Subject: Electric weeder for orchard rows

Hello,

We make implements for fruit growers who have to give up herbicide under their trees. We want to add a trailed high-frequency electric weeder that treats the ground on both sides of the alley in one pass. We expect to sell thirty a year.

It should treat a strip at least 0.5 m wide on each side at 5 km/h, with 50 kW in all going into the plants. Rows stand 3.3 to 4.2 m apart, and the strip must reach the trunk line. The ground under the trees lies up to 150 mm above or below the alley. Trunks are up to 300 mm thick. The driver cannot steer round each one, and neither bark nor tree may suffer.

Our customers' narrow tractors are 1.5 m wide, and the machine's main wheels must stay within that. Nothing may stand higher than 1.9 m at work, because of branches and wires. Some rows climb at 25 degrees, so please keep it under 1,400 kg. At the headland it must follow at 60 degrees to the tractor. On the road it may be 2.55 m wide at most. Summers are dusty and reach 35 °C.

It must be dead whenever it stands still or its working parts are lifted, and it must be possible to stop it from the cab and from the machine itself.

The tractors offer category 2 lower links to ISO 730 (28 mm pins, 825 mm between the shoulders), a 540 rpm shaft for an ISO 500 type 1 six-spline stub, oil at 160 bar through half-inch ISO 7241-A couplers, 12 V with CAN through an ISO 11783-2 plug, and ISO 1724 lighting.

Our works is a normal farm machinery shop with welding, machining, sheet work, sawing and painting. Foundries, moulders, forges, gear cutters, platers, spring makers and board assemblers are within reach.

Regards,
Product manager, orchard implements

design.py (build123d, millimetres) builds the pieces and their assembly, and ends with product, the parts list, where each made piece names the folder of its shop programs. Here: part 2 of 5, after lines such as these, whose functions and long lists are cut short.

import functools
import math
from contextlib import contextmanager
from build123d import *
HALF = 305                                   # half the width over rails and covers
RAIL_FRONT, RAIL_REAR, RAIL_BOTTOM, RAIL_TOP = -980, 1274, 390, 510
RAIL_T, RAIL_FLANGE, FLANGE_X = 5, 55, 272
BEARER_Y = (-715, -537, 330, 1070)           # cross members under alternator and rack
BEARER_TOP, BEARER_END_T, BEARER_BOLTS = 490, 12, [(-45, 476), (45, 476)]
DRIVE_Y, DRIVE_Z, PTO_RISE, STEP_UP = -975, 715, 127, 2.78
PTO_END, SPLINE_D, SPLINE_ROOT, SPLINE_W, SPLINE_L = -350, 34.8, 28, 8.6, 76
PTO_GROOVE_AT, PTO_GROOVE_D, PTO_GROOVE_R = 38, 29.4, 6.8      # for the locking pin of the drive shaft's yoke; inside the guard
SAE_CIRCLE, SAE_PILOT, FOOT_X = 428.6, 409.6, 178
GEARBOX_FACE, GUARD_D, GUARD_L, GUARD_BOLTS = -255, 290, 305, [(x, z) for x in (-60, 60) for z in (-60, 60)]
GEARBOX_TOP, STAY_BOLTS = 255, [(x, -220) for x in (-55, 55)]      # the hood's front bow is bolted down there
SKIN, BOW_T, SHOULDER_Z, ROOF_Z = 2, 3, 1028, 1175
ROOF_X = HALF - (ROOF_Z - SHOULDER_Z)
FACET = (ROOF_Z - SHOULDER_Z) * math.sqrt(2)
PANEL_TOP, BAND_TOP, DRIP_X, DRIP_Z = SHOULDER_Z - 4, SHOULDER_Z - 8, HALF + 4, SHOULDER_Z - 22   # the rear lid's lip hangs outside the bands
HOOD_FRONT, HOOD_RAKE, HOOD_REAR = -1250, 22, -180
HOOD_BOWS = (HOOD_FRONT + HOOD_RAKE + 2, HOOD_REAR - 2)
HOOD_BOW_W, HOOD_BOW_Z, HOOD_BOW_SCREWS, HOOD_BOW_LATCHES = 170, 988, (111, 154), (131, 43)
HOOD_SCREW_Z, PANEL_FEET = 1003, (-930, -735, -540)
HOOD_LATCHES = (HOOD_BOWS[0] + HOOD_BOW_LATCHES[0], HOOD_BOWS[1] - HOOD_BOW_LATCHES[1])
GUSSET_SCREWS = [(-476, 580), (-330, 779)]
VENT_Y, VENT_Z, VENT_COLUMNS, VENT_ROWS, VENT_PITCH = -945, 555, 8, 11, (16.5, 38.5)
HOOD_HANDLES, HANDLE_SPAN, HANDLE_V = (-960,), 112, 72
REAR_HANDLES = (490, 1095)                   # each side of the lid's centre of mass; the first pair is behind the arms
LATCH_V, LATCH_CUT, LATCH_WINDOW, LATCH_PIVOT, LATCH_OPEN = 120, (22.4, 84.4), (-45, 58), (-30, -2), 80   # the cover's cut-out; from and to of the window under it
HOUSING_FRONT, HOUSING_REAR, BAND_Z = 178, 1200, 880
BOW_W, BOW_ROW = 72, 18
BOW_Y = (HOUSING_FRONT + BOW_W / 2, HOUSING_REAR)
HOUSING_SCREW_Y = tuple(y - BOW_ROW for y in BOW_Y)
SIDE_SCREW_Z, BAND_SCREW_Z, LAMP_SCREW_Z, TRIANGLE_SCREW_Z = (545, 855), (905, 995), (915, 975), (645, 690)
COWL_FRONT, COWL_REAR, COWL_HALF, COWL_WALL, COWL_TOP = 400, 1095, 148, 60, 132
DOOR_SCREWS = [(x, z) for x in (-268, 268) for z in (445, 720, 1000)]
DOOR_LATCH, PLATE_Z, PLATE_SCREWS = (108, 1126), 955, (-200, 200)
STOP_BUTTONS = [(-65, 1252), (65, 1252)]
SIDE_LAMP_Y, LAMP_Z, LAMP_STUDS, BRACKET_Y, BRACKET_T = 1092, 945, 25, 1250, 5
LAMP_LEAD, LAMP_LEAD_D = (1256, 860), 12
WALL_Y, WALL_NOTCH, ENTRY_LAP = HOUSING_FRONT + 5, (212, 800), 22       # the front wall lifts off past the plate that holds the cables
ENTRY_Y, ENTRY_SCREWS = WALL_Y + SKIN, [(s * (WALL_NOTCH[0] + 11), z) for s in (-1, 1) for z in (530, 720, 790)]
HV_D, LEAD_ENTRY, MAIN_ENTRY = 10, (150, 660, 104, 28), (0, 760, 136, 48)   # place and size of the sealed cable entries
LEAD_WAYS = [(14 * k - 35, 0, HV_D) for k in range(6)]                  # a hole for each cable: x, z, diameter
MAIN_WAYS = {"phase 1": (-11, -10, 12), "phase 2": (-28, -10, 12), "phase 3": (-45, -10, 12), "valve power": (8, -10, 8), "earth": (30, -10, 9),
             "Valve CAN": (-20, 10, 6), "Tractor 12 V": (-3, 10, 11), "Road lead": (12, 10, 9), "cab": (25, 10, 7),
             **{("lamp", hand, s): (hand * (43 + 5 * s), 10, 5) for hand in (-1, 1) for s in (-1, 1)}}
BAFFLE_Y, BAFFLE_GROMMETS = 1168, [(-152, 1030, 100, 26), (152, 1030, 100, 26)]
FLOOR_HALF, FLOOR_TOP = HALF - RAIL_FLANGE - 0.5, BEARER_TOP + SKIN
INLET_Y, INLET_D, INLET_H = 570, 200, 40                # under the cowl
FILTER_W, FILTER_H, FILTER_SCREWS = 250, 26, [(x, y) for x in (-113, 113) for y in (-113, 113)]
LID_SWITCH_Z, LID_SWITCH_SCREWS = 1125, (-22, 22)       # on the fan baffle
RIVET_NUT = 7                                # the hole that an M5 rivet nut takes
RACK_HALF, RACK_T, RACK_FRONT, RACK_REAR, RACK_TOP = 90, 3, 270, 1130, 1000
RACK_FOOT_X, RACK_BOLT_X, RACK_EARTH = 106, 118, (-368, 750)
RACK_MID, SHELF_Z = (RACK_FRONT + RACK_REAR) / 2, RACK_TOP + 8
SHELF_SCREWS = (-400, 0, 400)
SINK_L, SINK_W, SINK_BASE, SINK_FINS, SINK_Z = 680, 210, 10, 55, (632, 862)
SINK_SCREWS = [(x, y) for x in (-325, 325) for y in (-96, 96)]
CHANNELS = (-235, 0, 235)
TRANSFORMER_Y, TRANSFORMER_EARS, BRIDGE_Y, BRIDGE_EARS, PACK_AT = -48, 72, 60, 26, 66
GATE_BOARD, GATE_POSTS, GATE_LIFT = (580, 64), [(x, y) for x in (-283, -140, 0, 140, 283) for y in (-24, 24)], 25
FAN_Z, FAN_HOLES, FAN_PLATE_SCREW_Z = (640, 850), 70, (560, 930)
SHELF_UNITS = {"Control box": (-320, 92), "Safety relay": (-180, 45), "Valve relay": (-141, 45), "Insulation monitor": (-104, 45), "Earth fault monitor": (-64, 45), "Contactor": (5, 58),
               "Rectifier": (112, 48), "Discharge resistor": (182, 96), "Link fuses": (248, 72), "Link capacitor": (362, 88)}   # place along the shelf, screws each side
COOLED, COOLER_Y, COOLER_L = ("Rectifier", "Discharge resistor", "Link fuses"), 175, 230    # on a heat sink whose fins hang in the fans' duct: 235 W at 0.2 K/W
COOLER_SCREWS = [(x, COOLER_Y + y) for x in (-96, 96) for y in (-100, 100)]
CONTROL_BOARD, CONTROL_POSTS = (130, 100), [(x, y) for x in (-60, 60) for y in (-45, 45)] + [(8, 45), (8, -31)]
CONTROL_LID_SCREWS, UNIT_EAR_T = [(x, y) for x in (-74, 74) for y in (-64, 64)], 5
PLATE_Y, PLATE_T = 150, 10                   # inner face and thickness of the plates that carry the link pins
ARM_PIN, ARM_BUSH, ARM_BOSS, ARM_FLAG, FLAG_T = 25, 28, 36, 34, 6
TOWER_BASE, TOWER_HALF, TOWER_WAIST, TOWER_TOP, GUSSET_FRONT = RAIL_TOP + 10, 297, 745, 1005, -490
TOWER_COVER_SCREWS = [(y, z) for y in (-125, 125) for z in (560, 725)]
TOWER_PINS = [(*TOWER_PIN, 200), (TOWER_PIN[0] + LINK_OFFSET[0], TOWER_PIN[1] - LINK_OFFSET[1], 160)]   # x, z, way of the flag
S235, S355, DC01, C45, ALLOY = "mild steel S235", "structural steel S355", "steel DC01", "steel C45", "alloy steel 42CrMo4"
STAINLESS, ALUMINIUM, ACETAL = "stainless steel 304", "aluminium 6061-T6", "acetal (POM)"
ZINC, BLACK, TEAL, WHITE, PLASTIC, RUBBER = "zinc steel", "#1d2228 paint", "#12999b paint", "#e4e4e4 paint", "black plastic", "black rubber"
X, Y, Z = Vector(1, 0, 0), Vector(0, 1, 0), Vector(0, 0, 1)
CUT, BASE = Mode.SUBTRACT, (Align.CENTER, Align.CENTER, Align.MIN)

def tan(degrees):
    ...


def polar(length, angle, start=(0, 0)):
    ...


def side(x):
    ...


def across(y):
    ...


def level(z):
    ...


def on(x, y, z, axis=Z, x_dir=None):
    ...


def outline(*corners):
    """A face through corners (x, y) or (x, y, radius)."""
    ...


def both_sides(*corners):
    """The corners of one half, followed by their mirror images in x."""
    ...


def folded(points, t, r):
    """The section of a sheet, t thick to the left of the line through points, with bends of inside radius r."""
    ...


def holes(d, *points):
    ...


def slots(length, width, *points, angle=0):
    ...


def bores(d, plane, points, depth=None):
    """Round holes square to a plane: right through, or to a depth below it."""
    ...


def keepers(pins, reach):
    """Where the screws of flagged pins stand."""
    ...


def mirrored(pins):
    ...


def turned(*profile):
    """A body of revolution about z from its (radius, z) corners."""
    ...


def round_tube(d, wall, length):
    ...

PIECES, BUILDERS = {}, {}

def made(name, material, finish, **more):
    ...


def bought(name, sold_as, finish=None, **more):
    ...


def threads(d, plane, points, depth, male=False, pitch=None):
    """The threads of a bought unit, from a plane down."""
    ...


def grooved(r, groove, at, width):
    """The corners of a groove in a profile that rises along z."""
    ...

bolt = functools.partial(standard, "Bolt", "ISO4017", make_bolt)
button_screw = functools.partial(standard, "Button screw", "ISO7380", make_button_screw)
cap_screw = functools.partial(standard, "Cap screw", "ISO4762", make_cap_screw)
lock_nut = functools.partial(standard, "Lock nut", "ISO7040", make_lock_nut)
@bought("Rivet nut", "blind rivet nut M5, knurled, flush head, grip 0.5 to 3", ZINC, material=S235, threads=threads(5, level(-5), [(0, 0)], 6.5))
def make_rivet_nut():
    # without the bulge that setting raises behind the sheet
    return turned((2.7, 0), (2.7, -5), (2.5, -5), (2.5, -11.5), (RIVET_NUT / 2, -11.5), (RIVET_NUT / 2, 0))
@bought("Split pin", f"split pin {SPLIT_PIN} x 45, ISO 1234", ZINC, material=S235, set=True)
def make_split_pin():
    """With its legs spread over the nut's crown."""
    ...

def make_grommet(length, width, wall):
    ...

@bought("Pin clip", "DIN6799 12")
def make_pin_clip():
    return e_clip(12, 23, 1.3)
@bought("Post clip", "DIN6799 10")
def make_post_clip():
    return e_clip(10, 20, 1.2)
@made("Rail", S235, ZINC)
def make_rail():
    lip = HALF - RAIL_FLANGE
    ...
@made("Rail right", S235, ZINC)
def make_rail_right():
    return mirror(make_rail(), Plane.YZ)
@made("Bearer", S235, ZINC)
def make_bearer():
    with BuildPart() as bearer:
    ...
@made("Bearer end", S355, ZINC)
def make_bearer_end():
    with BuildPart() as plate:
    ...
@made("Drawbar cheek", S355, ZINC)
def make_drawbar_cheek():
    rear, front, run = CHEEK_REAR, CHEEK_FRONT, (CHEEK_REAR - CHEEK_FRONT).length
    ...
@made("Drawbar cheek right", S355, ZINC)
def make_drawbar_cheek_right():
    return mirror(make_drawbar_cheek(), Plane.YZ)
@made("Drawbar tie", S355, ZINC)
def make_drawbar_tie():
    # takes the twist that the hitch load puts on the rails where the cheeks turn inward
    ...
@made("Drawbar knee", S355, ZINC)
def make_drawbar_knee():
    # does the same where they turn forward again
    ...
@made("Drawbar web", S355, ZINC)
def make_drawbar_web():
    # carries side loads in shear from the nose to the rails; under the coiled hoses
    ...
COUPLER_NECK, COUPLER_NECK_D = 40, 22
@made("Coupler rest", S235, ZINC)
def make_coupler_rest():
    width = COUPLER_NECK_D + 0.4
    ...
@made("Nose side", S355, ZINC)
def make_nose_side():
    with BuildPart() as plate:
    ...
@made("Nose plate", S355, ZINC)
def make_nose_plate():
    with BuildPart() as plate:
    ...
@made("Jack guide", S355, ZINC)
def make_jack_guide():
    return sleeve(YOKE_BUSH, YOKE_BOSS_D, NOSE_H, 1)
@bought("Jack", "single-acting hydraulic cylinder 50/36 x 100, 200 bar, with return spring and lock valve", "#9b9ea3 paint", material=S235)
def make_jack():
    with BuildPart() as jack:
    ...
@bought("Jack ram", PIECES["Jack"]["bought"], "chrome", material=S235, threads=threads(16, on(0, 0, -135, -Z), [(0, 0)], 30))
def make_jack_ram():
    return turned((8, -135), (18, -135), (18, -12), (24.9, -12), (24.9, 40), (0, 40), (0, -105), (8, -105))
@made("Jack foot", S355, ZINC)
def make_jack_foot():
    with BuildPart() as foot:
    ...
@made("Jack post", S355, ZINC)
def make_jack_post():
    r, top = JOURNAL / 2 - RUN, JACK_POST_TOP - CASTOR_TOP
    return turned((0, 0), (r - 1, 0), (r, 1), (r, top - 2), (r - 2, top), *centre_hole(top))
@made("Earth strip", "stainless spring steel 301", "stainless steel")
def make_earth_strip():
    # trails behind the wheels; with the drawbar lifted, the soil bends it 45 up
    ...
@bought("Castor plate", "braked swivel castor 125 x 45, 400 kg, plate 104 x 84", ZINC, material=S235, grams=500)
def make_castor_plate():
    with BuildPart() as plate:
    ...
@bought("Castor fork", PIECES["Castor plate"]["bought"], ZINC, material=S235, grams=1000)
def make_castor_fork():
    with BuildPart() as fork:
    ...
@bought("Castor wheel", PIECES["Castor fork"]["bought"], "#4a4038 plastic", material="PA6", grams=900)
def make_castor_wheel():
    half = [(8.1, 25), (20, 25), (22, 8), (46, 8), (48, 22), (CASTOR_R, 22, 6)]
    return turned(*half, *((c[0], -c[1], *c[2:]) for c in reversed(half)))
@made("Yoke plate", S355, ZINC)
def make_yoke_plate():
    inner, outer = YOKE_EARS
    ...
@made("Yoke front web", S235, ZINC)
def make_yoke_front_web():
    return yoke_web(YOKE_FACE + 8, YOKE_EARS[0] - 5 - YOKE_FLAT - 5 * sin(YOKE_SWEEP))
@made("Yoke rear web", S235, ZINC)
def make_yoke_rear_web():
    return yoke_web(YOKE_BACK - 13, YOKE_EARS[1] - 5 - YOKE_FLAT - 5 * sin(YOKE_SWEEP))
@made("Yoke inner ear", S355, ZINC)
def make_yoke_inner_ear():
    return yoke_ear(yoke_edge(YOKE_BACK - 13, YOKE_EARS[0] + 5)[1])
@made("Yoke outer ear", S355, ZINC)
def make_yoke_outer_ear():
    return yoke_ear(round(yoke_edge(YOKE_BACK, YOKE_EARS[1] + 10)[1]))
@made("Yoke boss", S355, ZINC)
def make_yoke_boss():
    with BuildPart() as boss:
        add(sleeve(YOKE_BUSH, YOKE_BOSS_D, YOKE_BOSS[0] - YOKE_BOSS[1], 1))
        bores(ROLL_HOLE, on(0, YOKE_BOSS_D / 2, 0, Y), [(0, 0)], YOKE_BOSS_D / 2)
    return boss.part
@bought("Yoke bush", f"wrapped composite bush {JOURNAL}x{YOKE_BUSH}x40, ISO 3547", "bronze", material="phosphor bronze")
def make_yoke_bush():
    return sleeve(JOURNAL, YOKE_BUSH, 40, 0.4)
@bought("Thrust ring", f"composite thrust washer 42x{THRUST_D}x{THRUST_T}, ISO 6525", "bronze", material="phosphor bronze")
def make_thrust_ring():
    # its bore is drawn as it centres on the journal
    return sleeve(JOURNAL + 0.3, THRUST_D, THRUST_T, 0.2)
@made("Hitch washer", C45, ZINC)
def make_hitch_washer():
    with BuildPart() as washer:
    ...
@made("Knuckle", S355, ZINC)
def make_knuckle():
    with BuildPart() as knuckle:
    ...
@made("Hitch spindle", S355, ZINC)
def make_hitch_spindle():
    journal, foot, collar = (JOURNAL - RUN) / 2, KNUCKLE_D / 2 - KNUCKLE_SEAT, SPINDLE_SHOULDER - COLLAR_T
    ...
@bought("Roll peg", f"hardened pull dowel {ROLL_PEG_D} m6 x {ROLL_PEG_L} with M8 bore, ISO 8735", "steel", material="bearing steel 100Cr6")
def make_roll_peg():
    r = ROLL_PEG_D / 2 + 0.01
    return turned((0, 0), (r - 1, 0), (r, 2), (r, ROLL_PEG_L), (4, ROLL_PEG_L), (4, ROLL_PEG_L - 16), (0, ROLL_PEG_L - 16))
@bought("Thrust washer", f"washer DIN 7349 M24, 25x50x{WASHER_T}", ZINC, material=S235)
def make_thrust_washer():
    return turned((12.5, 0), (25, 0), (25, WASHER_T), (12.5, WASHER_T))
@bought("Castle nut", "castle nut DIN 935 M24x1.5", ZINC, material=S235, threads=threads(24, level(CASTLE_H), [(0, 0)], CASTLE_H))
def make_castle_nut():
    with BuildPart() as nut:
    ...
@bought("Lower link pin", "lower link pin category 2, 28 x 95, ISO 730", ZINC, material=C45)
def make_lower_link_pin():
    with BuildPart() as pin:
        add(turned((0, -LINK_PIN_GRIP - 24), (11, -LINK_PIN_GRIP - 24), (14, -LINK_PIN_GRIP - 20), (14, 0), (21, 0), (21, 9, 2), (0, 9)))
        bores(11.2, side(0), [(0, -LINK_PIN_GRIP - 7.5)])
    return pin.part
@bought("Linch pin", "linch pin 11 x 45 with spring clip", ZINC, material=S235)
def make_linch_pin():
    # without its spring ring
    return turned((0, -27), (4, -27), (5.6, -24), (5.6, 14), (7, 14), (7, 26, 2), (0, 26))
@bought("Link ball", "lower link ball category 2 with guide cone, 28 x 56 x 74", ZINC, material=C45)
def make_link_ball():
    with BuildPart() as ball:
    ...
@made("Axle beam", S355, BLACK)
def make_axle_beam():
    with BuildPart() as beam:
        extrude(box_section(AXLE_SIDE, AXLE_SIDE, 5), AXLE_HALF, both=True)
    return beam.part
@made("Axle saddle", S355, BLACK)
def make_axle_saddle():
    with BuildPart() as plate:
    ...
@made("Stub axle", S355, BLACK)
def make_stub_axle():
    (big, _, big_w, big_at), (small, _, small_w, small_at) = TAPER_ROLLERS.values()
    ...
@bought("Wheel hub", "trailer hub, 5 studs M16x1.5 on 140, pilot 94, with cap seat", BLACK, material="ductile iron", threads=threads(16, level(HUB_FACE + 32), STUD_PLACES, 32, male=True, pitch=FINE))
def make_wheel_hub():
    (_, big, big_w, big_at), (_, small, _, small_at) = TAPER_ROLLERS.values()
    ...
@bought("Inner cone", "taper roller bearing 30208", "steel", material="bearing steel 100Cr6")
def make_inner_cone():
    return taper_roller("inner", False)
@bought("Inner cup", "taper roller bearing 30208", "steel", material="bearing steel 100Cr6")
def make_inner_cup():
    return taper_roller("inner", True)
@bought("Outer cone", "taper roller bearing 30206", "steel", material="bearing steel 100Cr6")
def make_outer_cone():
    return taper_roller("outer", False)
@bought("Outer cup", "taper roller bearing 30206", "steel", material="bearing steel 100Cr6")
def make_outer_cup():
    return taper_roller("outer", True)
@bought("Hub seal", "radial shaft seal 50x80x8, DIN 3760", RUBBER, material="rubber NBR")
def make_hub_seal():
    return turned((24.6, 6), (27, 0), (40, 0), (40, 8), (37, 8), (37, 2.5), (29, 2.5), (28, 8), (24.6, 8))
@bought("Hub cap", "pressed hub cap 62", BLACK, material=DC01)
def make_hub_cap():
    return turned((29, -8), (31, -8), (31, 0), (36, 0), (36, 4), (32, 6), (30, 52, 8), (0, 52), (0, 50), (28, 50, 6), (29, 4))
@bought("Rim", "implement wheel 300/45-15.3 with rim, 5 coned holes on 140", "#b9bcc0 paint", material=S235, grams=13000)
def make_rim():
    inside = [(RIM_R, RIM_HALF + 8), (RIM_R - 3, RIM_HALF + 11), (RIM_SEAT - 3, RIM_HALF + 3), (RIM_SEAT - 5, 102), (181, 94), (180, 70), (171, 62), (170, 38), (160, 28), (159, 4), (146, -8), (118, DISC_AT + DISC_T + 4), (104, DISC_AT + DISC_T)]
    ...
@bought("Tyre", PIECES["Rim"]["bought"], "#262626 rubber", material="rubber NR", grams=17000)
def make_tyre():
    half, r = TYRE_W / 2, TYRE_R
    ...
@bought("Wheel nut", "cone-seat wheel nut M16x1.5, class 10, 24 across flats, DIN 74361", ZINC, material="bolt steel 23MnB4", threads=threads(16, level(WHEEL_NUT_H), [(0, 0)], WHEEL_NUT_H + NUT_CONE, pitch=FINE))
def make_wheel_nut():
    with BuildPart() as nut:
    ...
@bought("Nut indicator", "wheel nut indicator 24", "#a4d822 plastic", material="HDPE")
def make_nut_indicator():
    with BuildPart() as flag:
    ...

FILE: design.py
# ---------------------------------------------------------------- generator drive, from the middle of the SAE flange
SAE_BOLTS = [polar(SAE_CIRCLE / 2, 15 + 30 * k) for k in range(12)]
ALTERNATOR_FEET = [(x, y - DRIVE_Y) for x in (-FOOT_X, FOOT_X) for y in BEARER_Y[:2]]
UNDER_FEET = Plane((0, 0, BEARER_TOP - DRIVE_Z), x_dir=-X, z_dir=-Z)
WHEEL_PITCH_R = PTO_RISE * STEP_UP / (1 + STEP_UP)
TERMINAL_BOX = (0, 520, 265)


def about_y(*profile):
    with BuildPart() as body:
        revolve(outline(*profile), Axis.Y)
    return body.part


@bought("Alternator", "four-pole brushless alternator 75 kVA 400 V 1500 rpm, SAE 3, frame 225", "#8b8984 paint", material="cast iron", grams=180000,
        threads=threads(10, across(0), SAE_BOLTS, 24) + threads(12, UNDER_FEET, ALTERNATOR_FEET, 25))
def make_alternator():
    with BuildPart() as stator:
        with Locations(*[(x, y, BEARER_TOP - DRIVE_Z) for x, y in ALTERNATOR_FEET]):
            Box(60, 70, 120, align=BASE)
        with Locations(TERMINAL_BOX):
            Box(250, 240, 140)
        add(about_y((0, 0), (232, 0), (234, 26), (272, 46), (278, 46), (278, 62), (240, 160), (222, 170), (222, 660), (190, 715, 30), (0, 715)))
        for k in range(24):                               # ribs of the flange
            extrude(Plane.XY.rotated((0, 15 * k + 7.5, 0)) * outline((230, 4), (274, 26), (274, 50), (230, 50)), 3, both=True)
        add(about_y((0, 0), (SAE_PILOT / 2, 0), (SAE_PILOT / 2, 150), (190, 175), (131, 175), (131, 560), (200, 560), (200, 655), (30.1, 655), (30.1, 700), (0, 700)), mode=CUT)
        bores(10, across(0), SAE_BOLTS, 24)
        bores(12, UNDER_FEET, ALTERNATOR_FEET, 25)
    return stator.part


@bought("Alternator rotor", PIECES["Alternator"]["bought"], "copper", material="electrical steel M400-50A", grams=85000)
def make_alternator_rotor():
    with BuildPart() as rotor:
        add(about_y((0, 20), (42, 20), (42, 80), (190, 80), (190, 125), (42, 135), (42, 175), (130, 175), (130, 560), (40, 560), (40, 590), (95, 590), (95, 635), (30, 635), (30, 699), (0, 699)))
        with BuildSketch(across(175)):                    # gaps between the four poles
            with PolarLocations(125, 4):
                Rectangle(90, 50)
        extrude(amount=-385, mode=CUT)
        with BuildSketch(across(20)):
            RegularPolygon(22, 6)
        extrude(amount=-50, mode=CUT)
    return rotor.part


@bought("Gearbox", "PTO generator gearbox 1:2.78, 75 kW, SAE 3 bell", "#15171b paint", material="cast iron", grams=36000,
        threads=threads(8, across(GEARBOX_FACE), [(x, PTO_RISE + z) for x, z in GUARD_BOLTS], 14) + threads(8, level(GEARBOX_TOP), STAY_BOLTS, 16))
def make_gearbox():
    with BuildPart() as case:
        extrude(across(GEARBOX_FACE) * outline(*both_sides((70, -95, 30), (150, -30, 30), (150, GEARBOX_TOP, 25))), -130)
        add(about_y((0, -126), (125, -126), (150, -105, 20), (158, -45, 10), (198, -30), (198, -12), (226, -12), (226, 0), (SAE_PILOT / 2 - 0.05, 0), (SAE_PILOT / 2 - 0.05, 5), (190, 5), (190, -18), (146, -36), (130, -100), (0, -100)))
        for k in range(8):                                # ribs of the bell
            extrude(Plane.XY.rotated((0, 45 * k, 0)) * outline((138, -112), (150, -112), (194, -31), (150, -40)), 5, both=True)
        with Locations(on(150, -194, 45, X), on(0, -190, GEARBOX_TOP)):  # level plug, breather
            Cylinder(11, 18)
        with Locations((150, -194, 158)):
            Box(3, 34, 70)
        for z, r, journal in ((PTO_RISE, WHEEL_PITCH_R + 8, 45), (0, PTO_RISE - WHEEL_PITCH_R + 12, 40)):
            bores(2 * r, across(-225), [(0, z)], 70)
            bores(journal + 0.1, across(GEARBOX_FACE if z else -245), [(0, z)], 120 if z else 150)
        bores(11, across(-12), SAE_BOLTS, 12)
        bores(8, across(GEARBOX_FACE), [(x, PTO_RISE + z) for x, z in GUARD_BOLTS], 14)
        bores(8, level(GEARBOX_TOP), STAY_BOLTS, 16)
    return case.part


@bought("PTO shaft", PIECES["Gearbox"]["bought"], "steel", material="case-hardening steel 16MnCr5", grams=9000)
def make_pto_shaft():
    """ISO 500 type 1 stub: six straight-sided splines and a locking groove."""
    r = SPLINE_D / 2
    with BuildPart() as shaft:
        add(about_y((0, PTO_END), (15, PTO_END), (r, PTO_END + 4), (r, -272), (22.5, -272), (22.5, -224), (WHEEL_PITCH_R - 0.2, -224), (WHEEL_PITCH_R - 0.2, -156), (22.5, -156), (22.5, -136), (0, -136)))
        with BuildSketch(across(PTO_END)):
            Circle(r + 1)
            Circle(SPLINE_ROOT / 2, mode=CUT)
            with PolarLocations(r, 6):
                Rectangle(r, SPLINE_W, mode=CUT)
        extrude(amount=-SPLINE_L, mode=CUT)
        with Locations(across(PTO_END + PTO_GROOVE_AT)):
            Torus(PTO_GROOVE_D / 2 + PTO_GROOVE_R, PTO_GROOVE_R, mode=CUT)
    return shaft.part


@bought("Gearbox pinion", PIECES["Gearbox"]["bought"], "steel", material="case-hardening steel 16MnCr5", grams=4000)
def make_gearbox_pinion():
    r = PTO_RISE - WHEEL_PITCH_R - 0.2
    with BuildPart() as pinion:
        add(about_y((0, -244), (20, -244), (20, -224), (r, -224), (r, -156), (20, -156), (20, 20), (0, 20)))
        with BuildSketch(across(20)):                     # splined end
            RegularPolygon(22.03, 6)
        extrude(amount=-50)
    return pinion.part


@bought("PTO guard", "PTO guard cone 290 x 305", "#202024 plastic", material="HDPE")
def make_pto_guard():
    r = GUARD_D / 2
    with BuildPart() as guard:
        add(about_y((40, 0), (r - 12, 0, 14), (r, -GUARD_L), (r - 4, -GUARD_L), (r - 16, -4, 10), (40, -4)))
        with Locations((0, -45, r - 10)):                 # the clip that frees it
            Box(34, 50, 9, align=BASE)
        bores(9, across(0), GUARD_BOLTS)
    return guard.part


@bought("Coupler", "hydraulic quick coupler 1/2 inch, ISO 7241-A, with dust cap", "#1668c4 plastic", material=S235, grams=180)
def make_coupler():
    neck = grooved(15, COUPLER_NECK_D, COUPLER_NECK - 2.5, 5)
    return turned((0, 0), (8, 0), (8, -18), (12, -18), (12, 22), (15, 22), *neck, (15, 46), (18, 48), (18, 74, 5), (6, 78), (6, 88), (0, 88))


def lead_plug(d):
    r = d / 2
    return turned((0, 0), (8, 0), (10, 25), (r, 50), (r, 82), (r - 6, 82), (r - 6, 110), (r - 9, 110), (r - 9, 90), (0, 90))


@bought("Control plug", "implement plug 12 V 60 A with CAN, ISO 11783-2", PLASTIC, material="PA6", grams=160)
def make_control_plug():
    return lead_plug(54)


@bought("Cab plug", "eight-pin plug 24 V 6 A, IP67, for the cab's stop and reset buttons", PLASTIC, material="PA6", grams=60)
def make_cab_plug():
    return lead_plug(34)


@bought("Lighting plug", "seven-pin trailer plug 12 V, ISO 1724", PLASTIC, material="PA6", grams=110)
def make_lighting_plug():
    return lead_plug(50)


# ---------------------------------------------------------------- covers
def arch(inset, foot):
    """The body's section, so far inside its skin, from z = foot on the left over the roof to the right."""
    mitre = inset * tan(22.5)
    return both_sides((HALF - inset, foot), (HALF - inset, SHOULDER_Z - mitre), (ROOF_X - mitre, ROOF_Z - inset))


def facet(hand=1):
    """The outer face of a lid's slope: x along the machine, y up the slope from the shoulder."""
    return Plane((hand * HALF, 0, SHOULDER_Z), x_dir=Y * hand, z_dir=(hand, 0, 1))


def facet_bores(d, points):
    for hand in (-1, 1):
        bores(d, facet(hand), [(hand * y, v) for y, v in points], 10)


def handle_screws(handles):
    return [(y + s * HANDLE_SPAN / 2, HANDLE_V) for y in handles for s in (-1, 1)]


def facet_seats(ys):
    """Where the latches lie on both slopes, with their pawls toward the shoulder."""
    return [Location(facet(hand)) * Pos(hand * y, LATCH_V) for hand in (-1, 1) for y in ys]


DOOR_SEATS = [Pos(hand * DOOR_LATCH[0], DOOR_LATCH[1]) * Rot(0, 0, 90 * hand) for hand in (-1, 1)]      # pawls outward


def latch_cuts(seats, window=False):
    """A cover's cut-outs for its latches, or the windows in what it lies on; the pawl grips under a window's end."""
    (low, high), half = (LATCH_WINDOW, LATCH_CUT[0] / 2 + 1.3) if window else ((-LATCH_CUT[1] / 2, LATCH_CUT[1] / 2), LATCH_CUT[0] / 2)
    for seat in seats:
        extrude(seat * outline(*both_sides((half, low, 1), (half, high, 1))), 8, both=True, mode=CUT)


LID_SECTION = both_sides((HALF - 2, SHOULDER_Z + 2), (ROOF_X, ROOF_Z))
HOOD_SCREWS = [(y, HOOD_SCREW_Z) for s in HOOD_BOW_SCREWS for y in (HOOD_BOWS[0] + s, HOOD_BOWS[1] - s)]
STAY_Z, STAY_SCREWS = DRIVE_Z + GEARBOX_TOP, [(x, DRIVE_Y + y - HOOD_BOWS[0]) for x, y in STAY_BOLTS]      # from the front bow's edge


@made("Hood side", DC01, TEAL)
def make_hood_side():
    with BuildPart() as panel:
        extrude(across(RAIL_FRONT) * folded([(HALF - 48, RAIL_TOP), (HALF, RAIL_TOP), (HALF, RAIL_TOP + 20)], SKIN, 3), GUSSET_FRONT - 4 - RAIL_FRONT, dir=Y)
        with BuildSketch(side(HALF)):
            add(outline((RAIL_FRONT, RAIL_TOP + 20), (GUSSET_FRONT - 4, RAIL_TOP + 20), (GUSSET_FRONT - 4, RAIL_TOP + 8), (-462, RAIL_TOP + 8), (-462, 668, 10), (HOOD_REAR, 870, 10), (HOOD_REAR, PANEL_TOP, 3),
                        (HOOD_FRONT, PANEL_TOP, 3), (HOOD_FRONT, 984, 5), (RAIL_FRONT, 984, 215)))
            holes(5.5, *HOOD_SCREWS, *GUSSET_SCREWS)
            slots(30, 8.5, *[(VENT_Y + c * VENT_PITCH[0], VENT_Z + (r + c % 2 / 2) * VENT_PITCH[1]) for c in range(VENT_COLUMNS) for r in range(VENT_ROWS)], angle=90)
        extrude(amount=-SKIN)
        bores(5.5, level(RAIL_TOP + SKIN), [(FLANGE_X, y) for y in PANEL_FEET], SKIN)
    return panel.part


@made("Hood side right", DC01, TEAL)
def make_hood_side_right():
    return mirror(make_hood_side(), Plane.YZ)


@made("Hood lid", DC01, TEAL)
def make_hood_lid():
    brow = HOOD_FRONT + HOOD_RAKE
    with BuildPart() as lid:
        extrude(across(HOOD_FRONT) * folded(LID_SECTION, SKIN, 3), HOOD_REAR - HOOD_FRONT, dir=Y)
        with Locations((0, HOOD_FRONT, ROOF_Z)):
            Box(2 * ROOF_X + 20, 2 * HOOD_RAKE, 100, mode=CUT)
        for hand in (-1, 1):
            extrude(facet(hand) * outline((hand * HOOD_FRONT, 0), (hand * brow, FACET - 25), (hand * brow, FACET), (hand * HOOD_FRONT, FACET)), 5, both=True, mode=CUT)
        latch_cuts(facet_seats(HOOD_LATCHES))
        facet_bores(6.6, handle_screws(HOOD_HANDLES))
    return lid.part


@made("Hood bow", S235, ZINC)
def make_hood_bow():
    with BuildPart() as bow:
        extrude(across(0) * folded(arch(SKIN, HOOD_BOW_Z), BOW_T, 4), HOOD_BOW_W, dir=Y)
        bores(RIVET_NUT, side(0), [(y, HOOD_SCREW_Z) for y in HOOD_BOW_SCREWS])
        latch_cuts(facet_seats(HOOD_BOW_LATCHES), window=True)
        bores(38, level(ROOF_Z - SKIN), STAY_SCREWS, BOW_T)      # for the driver, under the lid
    return bow.part


def bulkhead(inset, foot):
    return outline(*[(*c, 5 * (c[1] > foot)) for c in arch(inset, foot)])


@made("Hood bulkhead", S235, ZINC)
def make_hood_bulkhead():
    with BuildPart() as plate:
        with BuildSketch():
            add(bulkhead(SKIN + BOW_T, HOOD_BOW_Z))
            add(outline(*both_sides((252, HOOD_BOW_Z + 32, 8), (252, SHOULDER_Z + 8, 8), (ROOF_X - 14, ROOF_Z - 32, 15))), mode=CUT)
            with Locations((HOSE_REST_X, (HOOD_BOW_Z + ROOF_Z) / 2)):       # the mullion that the hose rest is welded to
                Rectangle(18, ROOF_Z - HOOD_BOW_Z - 40)
        extrude(amount=BOW_T / 2, both=True)
    return plate.part


@made("Hood bar", S235, ZINC)
def make_hood_bar():
    with BuildPart() as plate:
        with BuildSketch():
            add(outline(*both_sides((285, 0), (285, -30, 10), (240, -48, 10))))
            slots(150, 14, (-10, -24), (165, -24))
        extrude(amount=2.5, both=True)
    return plate.part


HOOD_BAR_Z, HOSE_REST_X, BULKHEAD_IN = HOOD_BOW_Z + 8, -140, 6


@made("Hood stay", S235, ZINC)
def make_hood_stay():
    # ties the front bulkhead, which carries the hose rest, to the gearbox's top
    back, toe = BULKHEAD_IN + BOW_T / 2, STAY_SCREWS[0][1] + 16
    with BuildPart() as stay:
        extrude(side(0) * folded([(back, HOOD_BOW_Z + 26), (back, STAY_Z), (toe, STAY_Z)], BOW_T, 4), 80, both=True)
        with BuildSketch(level(STAY_Z)):
            with Locations(*STAY_SCREWS):
                SlotOverall(12, 9, rotation=90)
        extrude(amount=BOW_T, mode=CUT)
    return stay.part


@made("Hose rest", S235, ZINC)
def make_hose_rest():
    with BuildPart() as plate:
        with BuildSketch():
            add(outline((0, 0), (0, 122, 12), (-150, 126, 20), (-185, 92, 30), (-256, 70, 10), (-236, 10, 8), (-205, 36, 14), (-150, 0, 20)))
            slots(135, 34, (-112, 68))
            holes(14, (-112, 106), (-20, 98), (-125, 26), (-26, 28))
        extrude(amount=2.5, both=True)
    return plate.part


@bought("Handle", "bridge handle 112, M6", PLASTIC, material="PA6-GF30", threads=threads(6, on(0, 0, 0, -Z, X), both_sides((HANDLE_SPAN / 2, 0)), 12))
def make_handle():
    with BuildPart() as handle:
        extrude(across(0) * outline(*both_sides((44, 24, 8), (46, 0), (69, 0), (56, 40, 14))), 11, both=True)
        bores(6, on(0, 0, 0, -Z, X), both_sides((HANDLE_SPAN / 2, 0)), 12)
    return handle.part


LATCH_L = 95


@bought("Latch", f"sealed flush lever latch {LATCH_L} x 28, snap-in, with over-centre lever and key lock, grip {SKIN + BOW_T}", PLASTIC, material="PA6-GF30")
def make_latch():
    with BuildPart() as latch:
        with BuildSketch():
            RectangleRounded(28, LATCH_L, 8)
        extrude(amount=3)
        extrude(side(0) * outline((-41.6, 0), (-41.6, -14), (32, -14), (41.6, -3), (41.6, 0)), 11, both=True)
        extrude(across(0) * outline(*both_sides((11, -7), (11.7, -SKIN))), 12, both=True)      # barbs
        extrude(side(0) * outline((-39, 4), (-39, -15), (-7, -15), (-7, -11), (28, -11), (39, -3.2), (39, 4)), 9, both=True, mode=CUT)
        with Locations(on(0, *LATCH_PIVOT, X)):
            Cylinder(2, 20)
    return latch.part


@bought("Latch lever", PIECES["Latch"]["bought"], "#3a3c40 plastic", material="PA6-GF30")
def make_latch_lever():
    grip = -SKIN - BOW_T
    with BuildPart() as lever:
        extrude(side(0) * outline((-36, 2.8, 2), (-36, -17, 1), (-51, -17, 1), (-51, grip), (-58, grip), (-58, -22, 2), (-27, -22, 2), (-25, -3, 2), (38, -3), (38, 2.8)), 8.8, both=True)
        bores(4.1, side(0), [LATCH_PIVOT])
        bores(12, level(2.8), [(0, 26)], 1)               # the lock's face
    return lever.part


@made("Bow", S235, ZINC)
def make_bow():
    toe = (HALF - 50, RAIL_TOP)
    with BuildPart() as bow:
        extrude(across(0) * folded([toe, *arch(SKIN, RAIL_TOP), (-toe[0], toe[1])], BOW_T, 4), BOW_W / 2, both=True)
        bores(RIVET_NUT, side(0), [(-BOW_ROW, z) for z in SIDE_SCREW_Z + BAND_SCREW_Z] + [(BOW_ROW, z) for z in LAMP_SCREW_Z + TRIANGLE_SCREW_Z])
        latch_cuts(facet_seats([-BOW_ROW]), window=True)
        bores(5.5, level(RAIL_TOP + BOW_T), [(x, y) for x in (-FLANGE_X, FLANGE_X) for y in (-BOW_ROW, BOW_ROW)], BOW_T)
    return bow.part


def partition():
    """The outline of a wall across the housing, from its floor to its roof."""
    add(bulkhead(SKIN + BOW_T, RAIL_TOP + 8))
    add(outline(*both_sides((FLOOR_HALF - 4, FLOOR_TOP + 1, 5), (FLOOR_HALF - 4, RAIL_TOP + 8))))


@made("Housing wall", S235, ZINC)
def make_housing_wall():
    # behind the tower; with its bow lifted off, the tower's pins can be drawn
    with BuildPart() as wall:
        with BuildSketch():
            partition()
            add(outline(*both_sides((WALL_NOTCH[0], FLOOR_TOP), (*WALL_NOTCH, 15))), mode=CUT)
            holes(RIVET_NUT, *ENTRY_SCREWS)
        extrude(amount=SKIN / 2, both=True)
    return wall.part


@made("Entry plate", S235, ZINC)
def make_entry_plate():
    # stays on the cables when the wall is lifted
    half, top = (size + ENTRY_LAP for size in WALL_NOTCH)
    with BuildPart() as plate:
        with BuildSketch():
            add(outline(*both_sides((half, FLOOR_TOP + 1, 5), (half, top, 15))))
            slots(*LEAD_ENTRY[2:], *both_sides(LEAD_ENTRY[:2]))
            slots(*MAIN_ENTRY[2:], MAIN_ENTRY[:2])
            holes(5.5, *ENTRY_SCREWS)
        extrude(amount=SKIN / 2, both=True)
    return plate.part


def cable_entry(length, width, ways):
    with BuildPart() as entry:
        add(make_grommet(length, width, SKIN))
        with BuildSketch():
            SlotOverall(length - 2, width - 2)
            for x, y, d in ways:
                holes(d, (x, y))
        extrude(amount=SKIN / 2, both=True)
    return entry.part


@bought("Lead entry", f"membrane cable entry {LEAD_ENTRY[2]} x {LEAD_ENTRY[3]}, IP65, six ways", RUBBER, material="rubber EPDM")
def make_lead_entry():
    return cable_entry(*LEAD_ENTRY[2:], LEAD_WAYS)


@bought("Main entry", f"membrane cable entry {MAIN_ENTRY[2]} x {MAIN_ENTRY[3]}, IP65, thirteen ways", RUBBER, material="rubber EPDM")
def make_main_entry():
    return cable_entry(*MAIN_ENTRY[2:], MAIN_WAYS.values())


@made("Fan baffle", S235, ZINC)
def make_fan_baffle():
    # keeps the fans' warm air from coming round again
    with BuildPart() as wall:
        with BuildSketch():
            partition()
            for x, z, length, width in BAFFLE_GROMMETS:
                slots(length, width, (x, z))
            with Locations(*[(0, z) for z in FAN_Z]):
                RectangleRounded(164, 164, 10, mode=CUT)
            holes(RIVET_NUT, *[(x, LID_SWITCH_Z) for x in LID_SWITCH_SCREWS])
        extrude(amount=SKIN / 2, both=True)
    return wall.part


@bought("Lid switch", "guard switch with plunger, two positive-break contacts 24 V 6 A, IP67", "#d8231f plastic", material="PA6-GF30 V0", grams=90)
def make_lid_switch():
    # in one piece, with its plunger pressed in by the lid
    with BuildPart() as switch:
        Box(60, 20, 4, align=BASE)
        Box(30, 56, 30, align=BASE)
        with Locations(on(0, 28, 18, Y)):
            Cylinder(5, ROOF_Z - SKIN - LID_SWITCH_Z - 28, align=BASE)
        bores(5.5, level(0), [(x, 0) for x in LID_SWITCH_SCREWS])
    return switch.part


SEAL_Y, SEAL_L, SEAL_W = sum(BOW_Y) / 2, BOW_Y[1] - BOW_Y[0] - BOW_W, 15      # from bow to bow, which close the seams themselves
PANEL_SQUEEZE, LID_SQUEEZE = 4, 1.8


@bought("Panel seal", f"self-adhesive EPDM sponge strip {SEAL_W} x {SEAL_W}", RUBBER, material="foam")
def make_panel_seal():
    with BuildPart() as seal:
        Box(SEAL_W, SEAL_L, SEAL_W)
    return seal.part


@bought("Lid seal", "self-adhesive EPDM edge seal with sponge bead", RUBBER, material="foam")
def make_lid_seal():
    # on a band's top edge, under the lid's lip
    under = lambda x: SHOULDER_Z - BAND_TOP + (LID_SQUEEZE - SKIN) * math.sqrt(2) - x
    with BuildPart() as seal:
        extrude(across(0) * outline((-SKIN - 4, -12), (-SKIN, -12), (-SKIN, 0), (0, 0), (0, under(0)), (-SKIN - 4, under(-SKIN - 4))), SEAL_L / 2, both=True)
    return seal.part


@bought("Inlet filter", f"intake filter {FILTER_W} x {FILTER_W} x {FILTER_H} with G3 mat, IP54", "#d9d9d2 plastic", material="PC-ABS V0", grams=450)
def make_inlet_filter():
    with BuildPart() as frame:
        with BuildSketch():
            RectangleRounded(FILTER_W, FILTER_W, 8)
            slots(INLET_D, 14, *[(0, 20 * k - 90) for k in range(10)])
            holes(5.5, *FILTER_SCREWS)
        extrude(amount=FILTER_H)
        with BuildSketch():
            RectangleRounded(INLET_D + 10, INLET_D + 10, 8)
        extrude(amount=FILTER_H - 6, mode=CUT)
    return frame.part


RACK_FEET = [(x, y) for x in (-RACK_FOOT_X, RACK_FOOT_X) for y in BEARER_Y[2:]]


@made("Housing floor", S235, ZINC)
def make_housing_floor():
    # shuts hands and spray out from under the converters
    front = HOUSING_FRONT - 2
    with BuildPart() as tray:
        extrude(across(front) * folded(both_sides((-FLOOR_HALF, RAIL_TOP), (-FLOOR_HALF, BEARER_TOP)), SKIN, 3), RAIL_REAR - BOW_T - 1 - front, dir=Y)
        bores(9, level(0), RACK_FEET + both_sides((200, front + 25)))      # the front pair drain it
    return tray.part

def housing_panel(bottom, top, screw_z, more=()):
    with BuildPart() as panel:
        with BuildSketch():
            add(outline((HOUSING_FRONT, bottom, 3), (HOUSING_REAR - 1, bottom, 3), (HOUSING_REAR - 1, top, 3), (HOUSING_FRONT, top, 3)))
            holes(5.5, *[(y, z) for y in HOUSING_SCREW_Y for z in screw_z], *more)
        extrude(amount=SKIN / 2, both=True)
    return panel.part


@made("Housing side", STAINLESS, "#a39a86 polished stainless steel")
def make_housing_side():
    return housing_panel(RAIL_TOP + 4, BAND_Z - 1, SIDE_SCREW_Z)


SIDE_LAMP_SCREWS = [(SIDE_LAMP_Y + s * LAMP_STUDS, LAMP_Z) for s in (-1, 1)]


@made("Housing band", DC01, WHITE)
def make_housing_band():
    return housing_panel(BAND_Z + 1, BAND_TOP, BAND_SCREW_Z, [*SIDE_LAMP_SCREWS, (SIDE_LAMP_Y, LAMP_Z)])


@made("Housing lid", DC01, TEAL)
def make_housing_lid():
    section = both_sides((DRIP_X, DRIP_Z), (DRIP_X, SHOULDER_Z + HALF - DRIP_X), (ROOF_X, ROOF_Z))
    with BuildPart() as lid:
        extrude(across(HOUSING_FRONT) * folded(section, SKIN, 3), HOUSING_REAR - 1 - HOUSING_FRONT, dir=Y)
        bores(INLET_D + 0.4, level(ROOF_Z), [(0, INLET_Y)], SKIN)
        bores(RIVET_NUT, level(ROOF_Z), [(x, INLET_Y + y) for x, y in FILTER_SCREWS], SKIN)
        latch_cuts(facet_seats(HOUSING_SCREW_Y))
        facet_bores(6.6, handle_screws(REAR_HANDLES))
    return lid.part


@made("Inlet collar", S235, TEAL)
def make_inlet_collar():
    # keeps the roof's water out of the air inlet
    return round_tube(INLET_D, SKIN, INLET_H)


def cowl_section(inset):
    mitre = inset * tan(22.5)
    return both_sides((COWL_HALF - inset, 0), (COWL_HALF - inset, COWL_WALL - mitre), (COWL_HALF - COWL_TOP + COWL_WALL - mitre, COWL_TOP - inset))


@made("Cowl", DC01, TEAL)
def make_cowl():
    with BuildPart() as cowl:
        extrude(across(COWL_FRONT) * folded(cowl_section(0), SKIN, 3), COWL_REAR - COWL_FRONT, dir=Y)
    return cowl.part


@made("Cowl end", DC01, TEAL)
def make_cowl_end():
    with BuildPart() as plate:
        with BuildSketch():
            add(outline(*[(*c, 4 * (c[1] > 0)) for c in cowl_section(SKIN)]))
            for k, length in enumerate((250, 250, 230, 190, 150)):
                slots(length, 10, (0, 24 + 20 * k))
        extrude(amount=SKIN / 2, both=True)
    return plate.part


@made("Tail frame", DC01, WHITE)
def make_tail_frame():
    with BuildPart() as frame:
        extrude(across(HOUSING_REAR + 1) * folded(arch(0, RAIL_TOP + 4), SKIN, 3), RAIL_REAR - HOUSING_REAR - 1, dir=Y)
        bores(5.5, side(0), [(HOUSING_REAR + BOW_ROW, z) for z in LAMP_SCREW_Z + TRIANGLE_SCREW_Z])
        bores(22.5, level(ROOF_Z), STOP_BUTTONS, SKIN)
        bores(LAMP_LEAD_D, side(0), [LAMP_LEAD])
    return frame.part


@made("Tail plate", DC01, WHITE)
def make_tail_plate():
    with BuildPart() as plate:
        with BuildSketch():
            add(bulkhead(SKIN, RAIL_TOP + 4))
            add(outline(*both_sides((HALF - SKIN, RAIL_BOTTOM, 10), (HALF - SKIN, RAIL_TOP + 4))))
            add(outline(*both_sides((252, 555, 15), (252, 1010, 15), (160, 1105, 15))), mode=CUT)
            holes(RIVET_NUT, *DOOR_SCREWS)
        extrude(amount=BOW_T / 2, both=True)
        latch_cuts(DOOR_SEATS, window=True)
    return plate.part


@made("Tail door", DC01, "#d0d2d8 paint")
def make_tail_door():
    with BuildPart() as door:
        with BuildSketch():
            add(outline(*both_sides((280, RAIL_BOTTOM + 25, 10), (280, 1020, 10), (150, 1152, 10))))
            holes(5.5, *DOOR_SCREWS, *[(x, PLATE_Z) for x in PLATE_SCREWS])
            slots(50, 10, *[(58 * (c - 3.5), 582 + 22 * r) for c in range(8) for r in range(14)])
        extrude(amount=SKIN / 2, both=True)
        latch_cuts(DOOR_SEATS)
    return door.part


@bought("Number plate", "blank number plate 520 x 111, BS AU 145", "#e8c51c plastic", material="acrylic")
def make_number_plate():
    with BuildPart() as plate:
        with BuildSketch():
            RectangleRounded(520, 111, 8)
            holes(5.5, *[(x, 0) for x in PLATE_SCREWS])
        extrude(amount=3)
    return plate.part


@bought("Stop button", "emergency stop button 22 mm, two break contacts, lit, 24 V 6 A", "#d8231f plastic", material="PA6", grams=70, threads=threads(22, level(0), [(0, 0)], 14, male=True))
def make_stop_button():
    return turned((0, -45), (9, -45), (9, -14), (11, -14), (11, 0), (17, 0), (17, 12), (12, 14), (21, 22), (21, 42, 12), (0, 42))


@bought("Button nut", "panel nut M22x1.5", PLASTIC, material="PA6", threads=threads(22, level(7), [(0, 0)], 7))
def make_button_nut():
    return turned((11, 0), (14.5, 0), (14.5, 7), (11, 7))


def tail_bracket(reach, height, screw_z, unit_holes):
    """An angle on the side of the tail frame, about the middle of its two screws."""
    with BuildPart() as bracket:
        extrude(folded([(HALF + reach, BRACKET_Y), (HALF, BRACKET_Y), (HALF, HOUSING_REAR + 4)], BRACKET_T, 8), height / 2, both=True)
        bores(5.5, side(0), [(HOUSING_REAR + BOW_ROW, z - sum(screw_z) / 2) for z in screw_z])
        bores(5.5, across(BRACKET_Y), unit_holes)
    return bracket.part


TAIL_LAMP_X, TRIANGLE_X = HALF + 100, HALF + 95
TAIL_LAMP_SCREWS = [(HALF + 45, z) for z in (-36, 36)]
TRIANGLE_SCREWS = [(TRIANGLE_X + s * LAMP_STUDS, 0) for s in (-1, 1)]


@made("Lamp bracket", S355, ZINC)
def make_lamp_bracket():
    return tail_bracket(80, 115, LAMP_SCREW_Z, TAIL_LAMP_SCREWS)


@made("Triangle bracket", S355, BLACK)
def make_triangle_bracket():
    return tail_bracket(133, 66, TRIANGLE_SCREW_Z, TRIANGLE_SCREWS)


GUARD_ROD, GUARD_LEG, GUARD_BEND = 10, 155, 20


@made("Lamp guard", S355, ZINC)
def make_lamp_guard():
    with BuildPart() as guard:
        with BuildLine():
            Line((0, -GUARD_BEND), (GUARD_LEG, -GUARD_BEND))
            CenterArc((GUARD_LEG, 0), GUARD_BEND, -90, 180)
            Line((GUARD_LEG, GUARD_BEND), (0, GUARD_BEND))
        with BuildSketch(on(0, -GUARD_BEND, 0, X)):
            Circle(GUARD_ROD / 2)
        sweep()
    return guard.part


def lamp(length, height, depth, screws):
    with BuildPart() as body:
        with BuildSketch():
            RectangleRounded(length, height, 10)
        extrude(amount=depth)
        fillet(body.edges().group_by(Axis.Z)[-1], 6)
        bores(5, on(0, 0, 0, -Z, X), screws, 12)
    return body.part


TAIL_LAMP_HOLES = [(x - TAIL_LAMP_X, z) for x, z in TAIL_LAMP_SCREWS]
LAMP_HOLES = both_sides((LAMP_STUDS, 0))


@bought("Tail lamp", "LED rear combination lamp 12 V 6 W", "#241416 plastic", material="PC", grams=320, threads=threads(5, on(0, 0, 0, -Z, X), TAIL_LAMP_HOLES, 12))
def make_tail_lamp():
    return lamp(150, 100, 42, TAIL_LAMP_HOLES)


@bought("Side lamp", "LED work lamp 12 V 18 W", PLASTIC, material="PC", grams=450, threads=threads(5, on(0, 0, 0, -Z, X), LAMP_HOLES, 12))
def make_side_lamp():
    return lamp(150, 100, 32, LAMP_HOLES)


@bought("Triangle", "trailer reflector triangle 160, ECE R3", "#b3201c plastic", material="acrylic", grams=110, threads=threads(5, on(0, 0, 0, -Z, X), LAMP_HOLES, 9))
def make_triangle():
    with BuildPart() as triangle:
        extrude(outline((-88, -36, 8), (88, -36, 8), (0, 104, 8)), 12)
        bores(5, on(0, 0, 0, -Z, X), LAMP_HOLES, 9)
    return triangle.part


# ---------------------------------------------------------------- converter rack
FAN_PLATE_SCREW_Y = RACK_REAR - 20
SINK_OPENING = (SINK_L + 8, SINK_W - 42)
RACK_WALL_NUTS = [(y, at + z) for at in SINK_Z for y, z in SINK_SCREWS] + [(s * (FAN_PLATE_SCREW_Y - RACK_MID), z) for s in (-1, 1) for z in FAN_PLATE_SCREW_Z]


@made("Rack wall", S235, ZINC)
def make_rack_wall():
    lip, ends = RACK_HALF + 45, (RACK_FRONT - RACK_MID, RACK_REAR - RACK_MID)
    with BuildPart() as wall:
        extrude(across(0) * folded([(lip, RACK_TOP), (RACK_HALF - RACK_T, RACK_TOP), (RACK_HALF - RACK_T, FLOOR_TOP), (lip, FLOOR_TOP)], RACK_T, 3), ends[1], both=True)
        with BuildSketch(side(RACK_HALF)):
            with Locations(*[(0, z) for z in SINK_Z]):
                RectangleRounded(*SINK_OPENING, 3)
        extrude(amount=-RACK_T, mode=CUT)
        bores(RIVET_NUT, side(0), RACK_WALL_NUTS)
        bores(9, side(0), [RACK_EARTH])
        bores(RIVET_NUT, level(RACK_TOP), [(RACK_BOLT_X, y) for y in SHELF_SCREWS], RACK_T)
        bores(9, level(FLOOR_TOP + RACK_T), [(RACK_FOOT_X, y - RACK_MID) for y in BEARER_Y[2:]], RACK_T)
    return wall.part


def unit_screws(cooled):
    return [(s * x, y) for unit, (y, x) in SHELF_UNITS.items() if (unit in COOLED) == cooled for s in (-1, 1)]


@made("Rack shelf", ALUMINIUM, "aluminium")
def make_rack_shelf():
    with BuildPart() as shelf:
        with BuildSketch():
            RectangleRounded(2 * RACK_HALF + 90, RACK_REAR - RACK_FRONT, 8)
            holes(5.5, *[(x, y) for x in (-RACK_BOLT_X, RACK_BOLT_X) for y in SHELF_SCREWS])
            holes(5, *COOLER_SCREWS, *unit_screws(cooled=False))
            with Locations((0, COOLER_Y)):
                RectangleRounded(SINK_OPENING[1], COOLER_L + 2, 3, mode=CUT)
        extrude(amount=4, both=True)
    return shelf.part


FAN_CORNERS = [(x, y) for x in (-FAN_HOLES, FAN_HOLES) for y in (-FAN_HOLES, FAN_HOLES)]


@made("Fan plate", S235, ZINC)
def make_fan_plate():
    """A second one, without fans, braces the rack's front and lets the air in."""
    half, back = RACK_HALF + RACK_T, RACK_REAR + 10
    with BuildPart() as plate:
        extrude(level(FLOOR_TOP + 8) * folded([(half, RACK_REAR - 36), (half, back), (-half, back), (-half, RACK_REAR - 36)], RACK_T, 3), RACK_TOP - FLOOR_TOP - 16, dir=Z)
        bores(148, across(back), [(0, z) for z in FAN_Z])
        bores(RIVET_NUT, across(back), [(x, at + z) for at in FAN_Z for x, z in FAN_CORNERS])
        bores(5.5, side(0), [(FAN_PLATE_SCREW_Y, z) for z in FAN_PLATE_SCREW_Z])
    return plate.part


@bought("Fan", "axial fan 160 x 160 x 38, 12 V 30 W", PLASTIC, material="PBT-GF30", grams=700)
def make_fan():
    # its rotor is drawn in one with the frame
    with BuildPart() as fan:
        with BuildSketch():
            RectangleRounded(160, 160, 10)
            holes(150, (0, 0))
            holes(5.5, *FAN_CORNERS)
        extrude(amount=38)
        Cylinder(30, 38, align=BASE)
        with Locations((0, 0, 19)):
            with PolarLocations(52, 7):
                Box(50, 40, 2, rotation=(40, 0, 0))
    return fan.part


TRANSFORMER_SCREWS = [(x + s * TRANSFORMER_EARS, TRANSFORMER_Y) for x in CHANNELS for s in (-1, 1)]
BRIDGE_SCREWS = [(x + at + s * BRIDGE_EARS, BRIDGE_Y) for x in CHANNELS for at in (0, PACK_AT) for s in (-1, 1)]
SINK_FIN_Y = [12 * k - 78 for k in range(14)]


def sink_profile(length):
    with BuildPart() as profile:
        with BuildSketch(side(0)):
            Rectangle(SINK_W, SINK_BASE, align=(Align.CENTER, Align.MIN))
            with Locations(*[(y, 0) for y in SINK_FIN_Y]):
                Rectangle(3, SINK_FINS, align=(Align.CENTER, Align.MAX))
        extrude(amount=length / 2, both=True)
    return profile.part


@made("Rectifier sink", "aluminium 6063-T6", "aluminium")
def make_rectifier_sink():
    with BuildPart() as sink:
        add(sink_profile(COOLER_L))
        bores(5.5, level(SINK_BASE), [(y - COOLER_Y, x) for x, y in COOLER_SCREWS])
        bores(5, level(SINK_BASE), [(y - COOLER_Y, x) for x, y in unit_screws(cooled=True)], SINK_BASE)
    return sink.part


@made("Heat sink", "aluminium 6063-T6", "aluminium")
def make_heat_sink():
    with BuildPart() as sink:
        add(sink_profile(SINK_L))
        bores(5.5, level(SINK_BASE), SINK_SCREWS)
        bores(5, level(SINK_BASE), TRANSFORMER_SCREWS + BRIDGE_SCREWS, SINK_BASE)
        bores(3, level(SINK_BASE), [(x, BRIDGE_Y + y) for x, y in GATE_POSTS], SINK_BASE)
    return sink.part


TRANSFORMER_H = 92


@bought("Transformer", "potted ferrite transformer 5 kVA 20 kHz, 560 V to 5 kV, with built-in series choke", "#8c3a22 plastic", material="PBT-GF30 V0", grams=4300)
def make_transformer():
    with BuildPart() as transformer:
        with BuildSketch():
            RectangleRounded(2 * TRANSFORMER_EARS + 20, 70, 8)
            holes(5.5, *both_sides((TRANSFORMER_EARS, 0)))
        extrude(amount=4)
        with BuildSketch():
            RectangleRounded(120, 92, 12)
        extrude(amount=TRANSFORMER_H - 22)
        Cylinder(14, TRANSFORMER_H, align=BASE)           # high-voltage socket
    return transformer.part


def power_module(height):
    with BuildPart() as module:
        with BuildSketch():
            RectangleRounded(2 * BRIDGE_EARS + 12, 34, 3)
            holes(5.5, *both_sides((BRIDGE_EARS, 0)))
        extrude(amount=4)
        Box(40, 34, height, align=BASE)
    return module.part


@bought("Bridge", "silicon carbide H-bridge module 1200 V 30 A with isolated gate input and current sense", "#e8e4d8 plastic", material="PBT-GF30 V0", grams=45)
def make_bridge():
    return power_module(18)


@bought("Bridge capacitor", "two-section film capacitor 900 V: 5 uF across the bridge's supply, 2.2 uF in series with its output", "#2456a8 plastic", material="PBT-GF30 V0", grams=50)
def make_bridge_capacitor():
    return power_module(20)


@bought("Board post", f"hexagon spacer M3 x {GATE_LIFT}, male and female", "brass", material="brass C360",
        threads=threads(3, level(0), [(0, 0)], 6, male=True) + threads(3, level(GATE_LIFT), [(0, 0)], 8))
def make_board_post():
    with BuildPart() as post:
        with BuildSketch():
            RegularPolygon(2.75, 6, major_radius=False)
        extrude(amount=GATE_LIFT)
        Cylinder(1.5, 12)
        bores(3, level(GATE_LIFT), [(0, 0)], 8)
    return post.part


def bare_board(size, posts):
    with BuildPart() as board:
        with BuildSketch():
            Rectangle(*size)
            holes(3.2, *posts)
        extrude(amount=1.6)
    return board.part


@made("Gate board", "FR4", "green")
def make_gate_board():
    return bare_board(GATE_BOARD, GATE_POSTS)


@made("Control board", "FR4", "green")
def make_control_board():
    return bare_board(CONTROL_BOARD, CONTROL_POSTS)


def shelf_unit(name, depth, height):
    # a block with a screw ear at each side
    ear = SHELF_UNITS[name][1]
    with BuildPart() as unit:
        with BuildSketch():
            RectangleRounded(2 * ear + 16, min(depth, 40), 4)
            holes(5.5, *both_sides((ear, 0)))
        extrude(amount=UNIT_EAR_T)
        with BuildSketch():
            RectangleRounded(2 * ear - 16, depth, 4)
        extrude(amount=height)
    return unit.part


CONTROL_H, CONTROL_FLOOR, CONTROL_ENTRY, CONTROL_SLOT = 62, 10, (0, 42), (110, 28)


@bought("Control box", "die-cast enclosure 164 x 144 x 62, flanged, with two cable entries", "#b8bbbd paint", material="aluminium A380",
        threads=threads(4, level(CONTROL_H), CONTROL_LID_SCREWS, 14) + threads(3, level(CONTROL_FLOOR), CONTROL_POSTS, 8))
def make_control_box():
    with BuildPart() as box:
        with BuildSketch():
            RectangleRounded(2 * SHELF_UNITS["Control box"][1] + 16, 40, 4)
            holes(5.5, *both_sides((SHELF_UNITS["Control box"][1], 0)))
        extrude(amount=UNIT_EAR_T)
        with BuildSketch():
            RectangleRounded(164, 144, 8)
        extrude(amount=CONTROL_H)
        with BuildSketch(level(3)):
            RectangleRounded(158, 138, 5)
            holes(18, *CONTROL_LID_SCREWS)
        extrude(amount=CONTROL_H, mode=CUT)
        with Locations(*CONTROL_POSTS):
            Cylinder(4, CONTROL_FLOOR, align=BASE)
        with BuildSketch(across(0)):                      # cable entries in both ends
            with Locations(CONTROL_ENTRY):
                SlotOverall(*CONTROL_SLOT)
        extrude(amount=80, both=True, mode=CUT)
        bores(4, level(CONTROL_H), CONTROL_LID_SCREWS, 14)
        bores(3, level(CONTROL_FLOOR), CONTROL_POSTS, 8)
    return box.part


@bought("Control box lid", "lid of die-cast enclosure 164 x 144", "#b8bbbd paint", material="aluminium A380")
def make_control_box_lid():
    with BuildPart() as lid:
        with BuildSketch():
            RectangleRounded(164, 144, 8)
            holes(4.5, *CONTROL_LID_SCREWS)
        extrude(amount=3)
    return lid.part


@bought("Safety relay", "two-channel safety relay 12 V with monitored reset, contacts 6 A", "#e2c21a plastic", material="PA6 V0", grams=250)
def make_safety_relay():
    return shelf_unit("Safety relay", 40, 85)


@bought("Valve relay", "force-guided power relay 12 V 40 A, coil 2 W, with 15 A fuse, on a base with 10 mm2 supply terminals and two through terminals", "#4b4f55 plastic", material="PA6 V0", grams=180)
def make_valve_relay():
    return shelf_unit("Valve relay", 30, 70)


@bought("Insulation monitor", "insulation monitor for 400 V systems, 12 V supply", "#d9d9d2 plastic", material="PC V0", grams=300)
def make_insulation_monitor():
    return shelf_unit("Insulation monitor", 36, 75)


@bought("Earth fault monitor", "six-channel earth fault monitor for 7.2 kV with coupling resistors, 12 V supply, trips in 20 ms", "#d9d9d2 plastic", material="PC V0", grams=650)
def make_earth_fault_monitor():
    return shelf_unit("Earth fault monitor", 36, 100)


@bought("Link fuses", "fuse block with four pairs of 32 A gR fuses, 700 V DC", "#d9d9d2 plastic", material="PA6-GF30 V0", grams=600)
def make_link_fuses():
    return shelf_unit("Link fuses", 60, 72)


@bought("Contactor", "three-pole contactor 400 V 115 A, coil 12 V 10 W, with fuses", "#4b4f55 plastic", material="PA6-GF30 V0", grams=2500)
def make_contactor():
    return shelf_unit("Contactor", 90, 115)


@bought("Rectifier", "three-phase rectifier 1600 V 160 A with precharge and thermal switch", "#e8e4d8 plastic", material="PBT-GF30 V0", grams=900)
def make_rectifier():
    return shelf_unit("Rectifier", 70, 40)


@bought("Link capacitor", "film capacitor bank 1500 uF 900 V", "aluminium", material="aluminium 3003-H14", grams=5200)
def make_link_capacitor():
    return shelf_unit("Link capacitor", 130, 110)


@bought("Discharge resistor", "discharge resistor 1 kOhm 300 W with break-contact relay", "aluminium", material="aluminium 6063-T6", grams=700)
def make_discharge_resistor():
    return shelf_unit("Discharge resistor", 50, 32)


# ---------------------------------------------------------------- tower and arms
PLATE_OUT = PLATE_Y + PLATE_T


@made("Tower plate", S355, BLACK)
def make_tower_plate():
    with BuildPart() as plate:
        with BuildSketch():
            add(outline(*both_sides((TOWER_HALF, TOWER_BASE), (TOWER_HALF, TOWER_WAIST + 3, 5), (340, 790, 20), (340, 850, 20), (285, TOWER_TOP, 25))))
            add(outline(*both_sides((250, 590, 30), (250, 740, 30), (170, 930, 30))), mode=CUT)
            holes(ARM_PIN, *mirrored(TOWER_PINS))
            holes(8, *keepers(mirrored(TOWER_PINS), ARM_FLAG))
        extrude(amount=PLATE_T / 2, both=True)
    return plate.part


@made("Tower side", S355, BLACK)
def make_tower_side():
    with BuildPart() as plate:
        with BuildSketch():
            add(outline((PLATE_OUT, TOWER_BASE), (PLATE_OUT, TOWER_WAIST), (-PLATE_OUT, TOWER_WAIST), (-PLATE_OUT, 900), (-190, 900, 10), (GUSSET_FRONT, 685, 20), (GUSSET_FRONT, TOWER_BASE)))
            with Locations((0, 642)):
                RectangleRounded(210, 130, 25, mode=CUT)
            holes(5, *TOWER_COVER_SCREWS, *GUSSET_SCREWS)
        extrude(amount=3, both=True)
    return plate.part
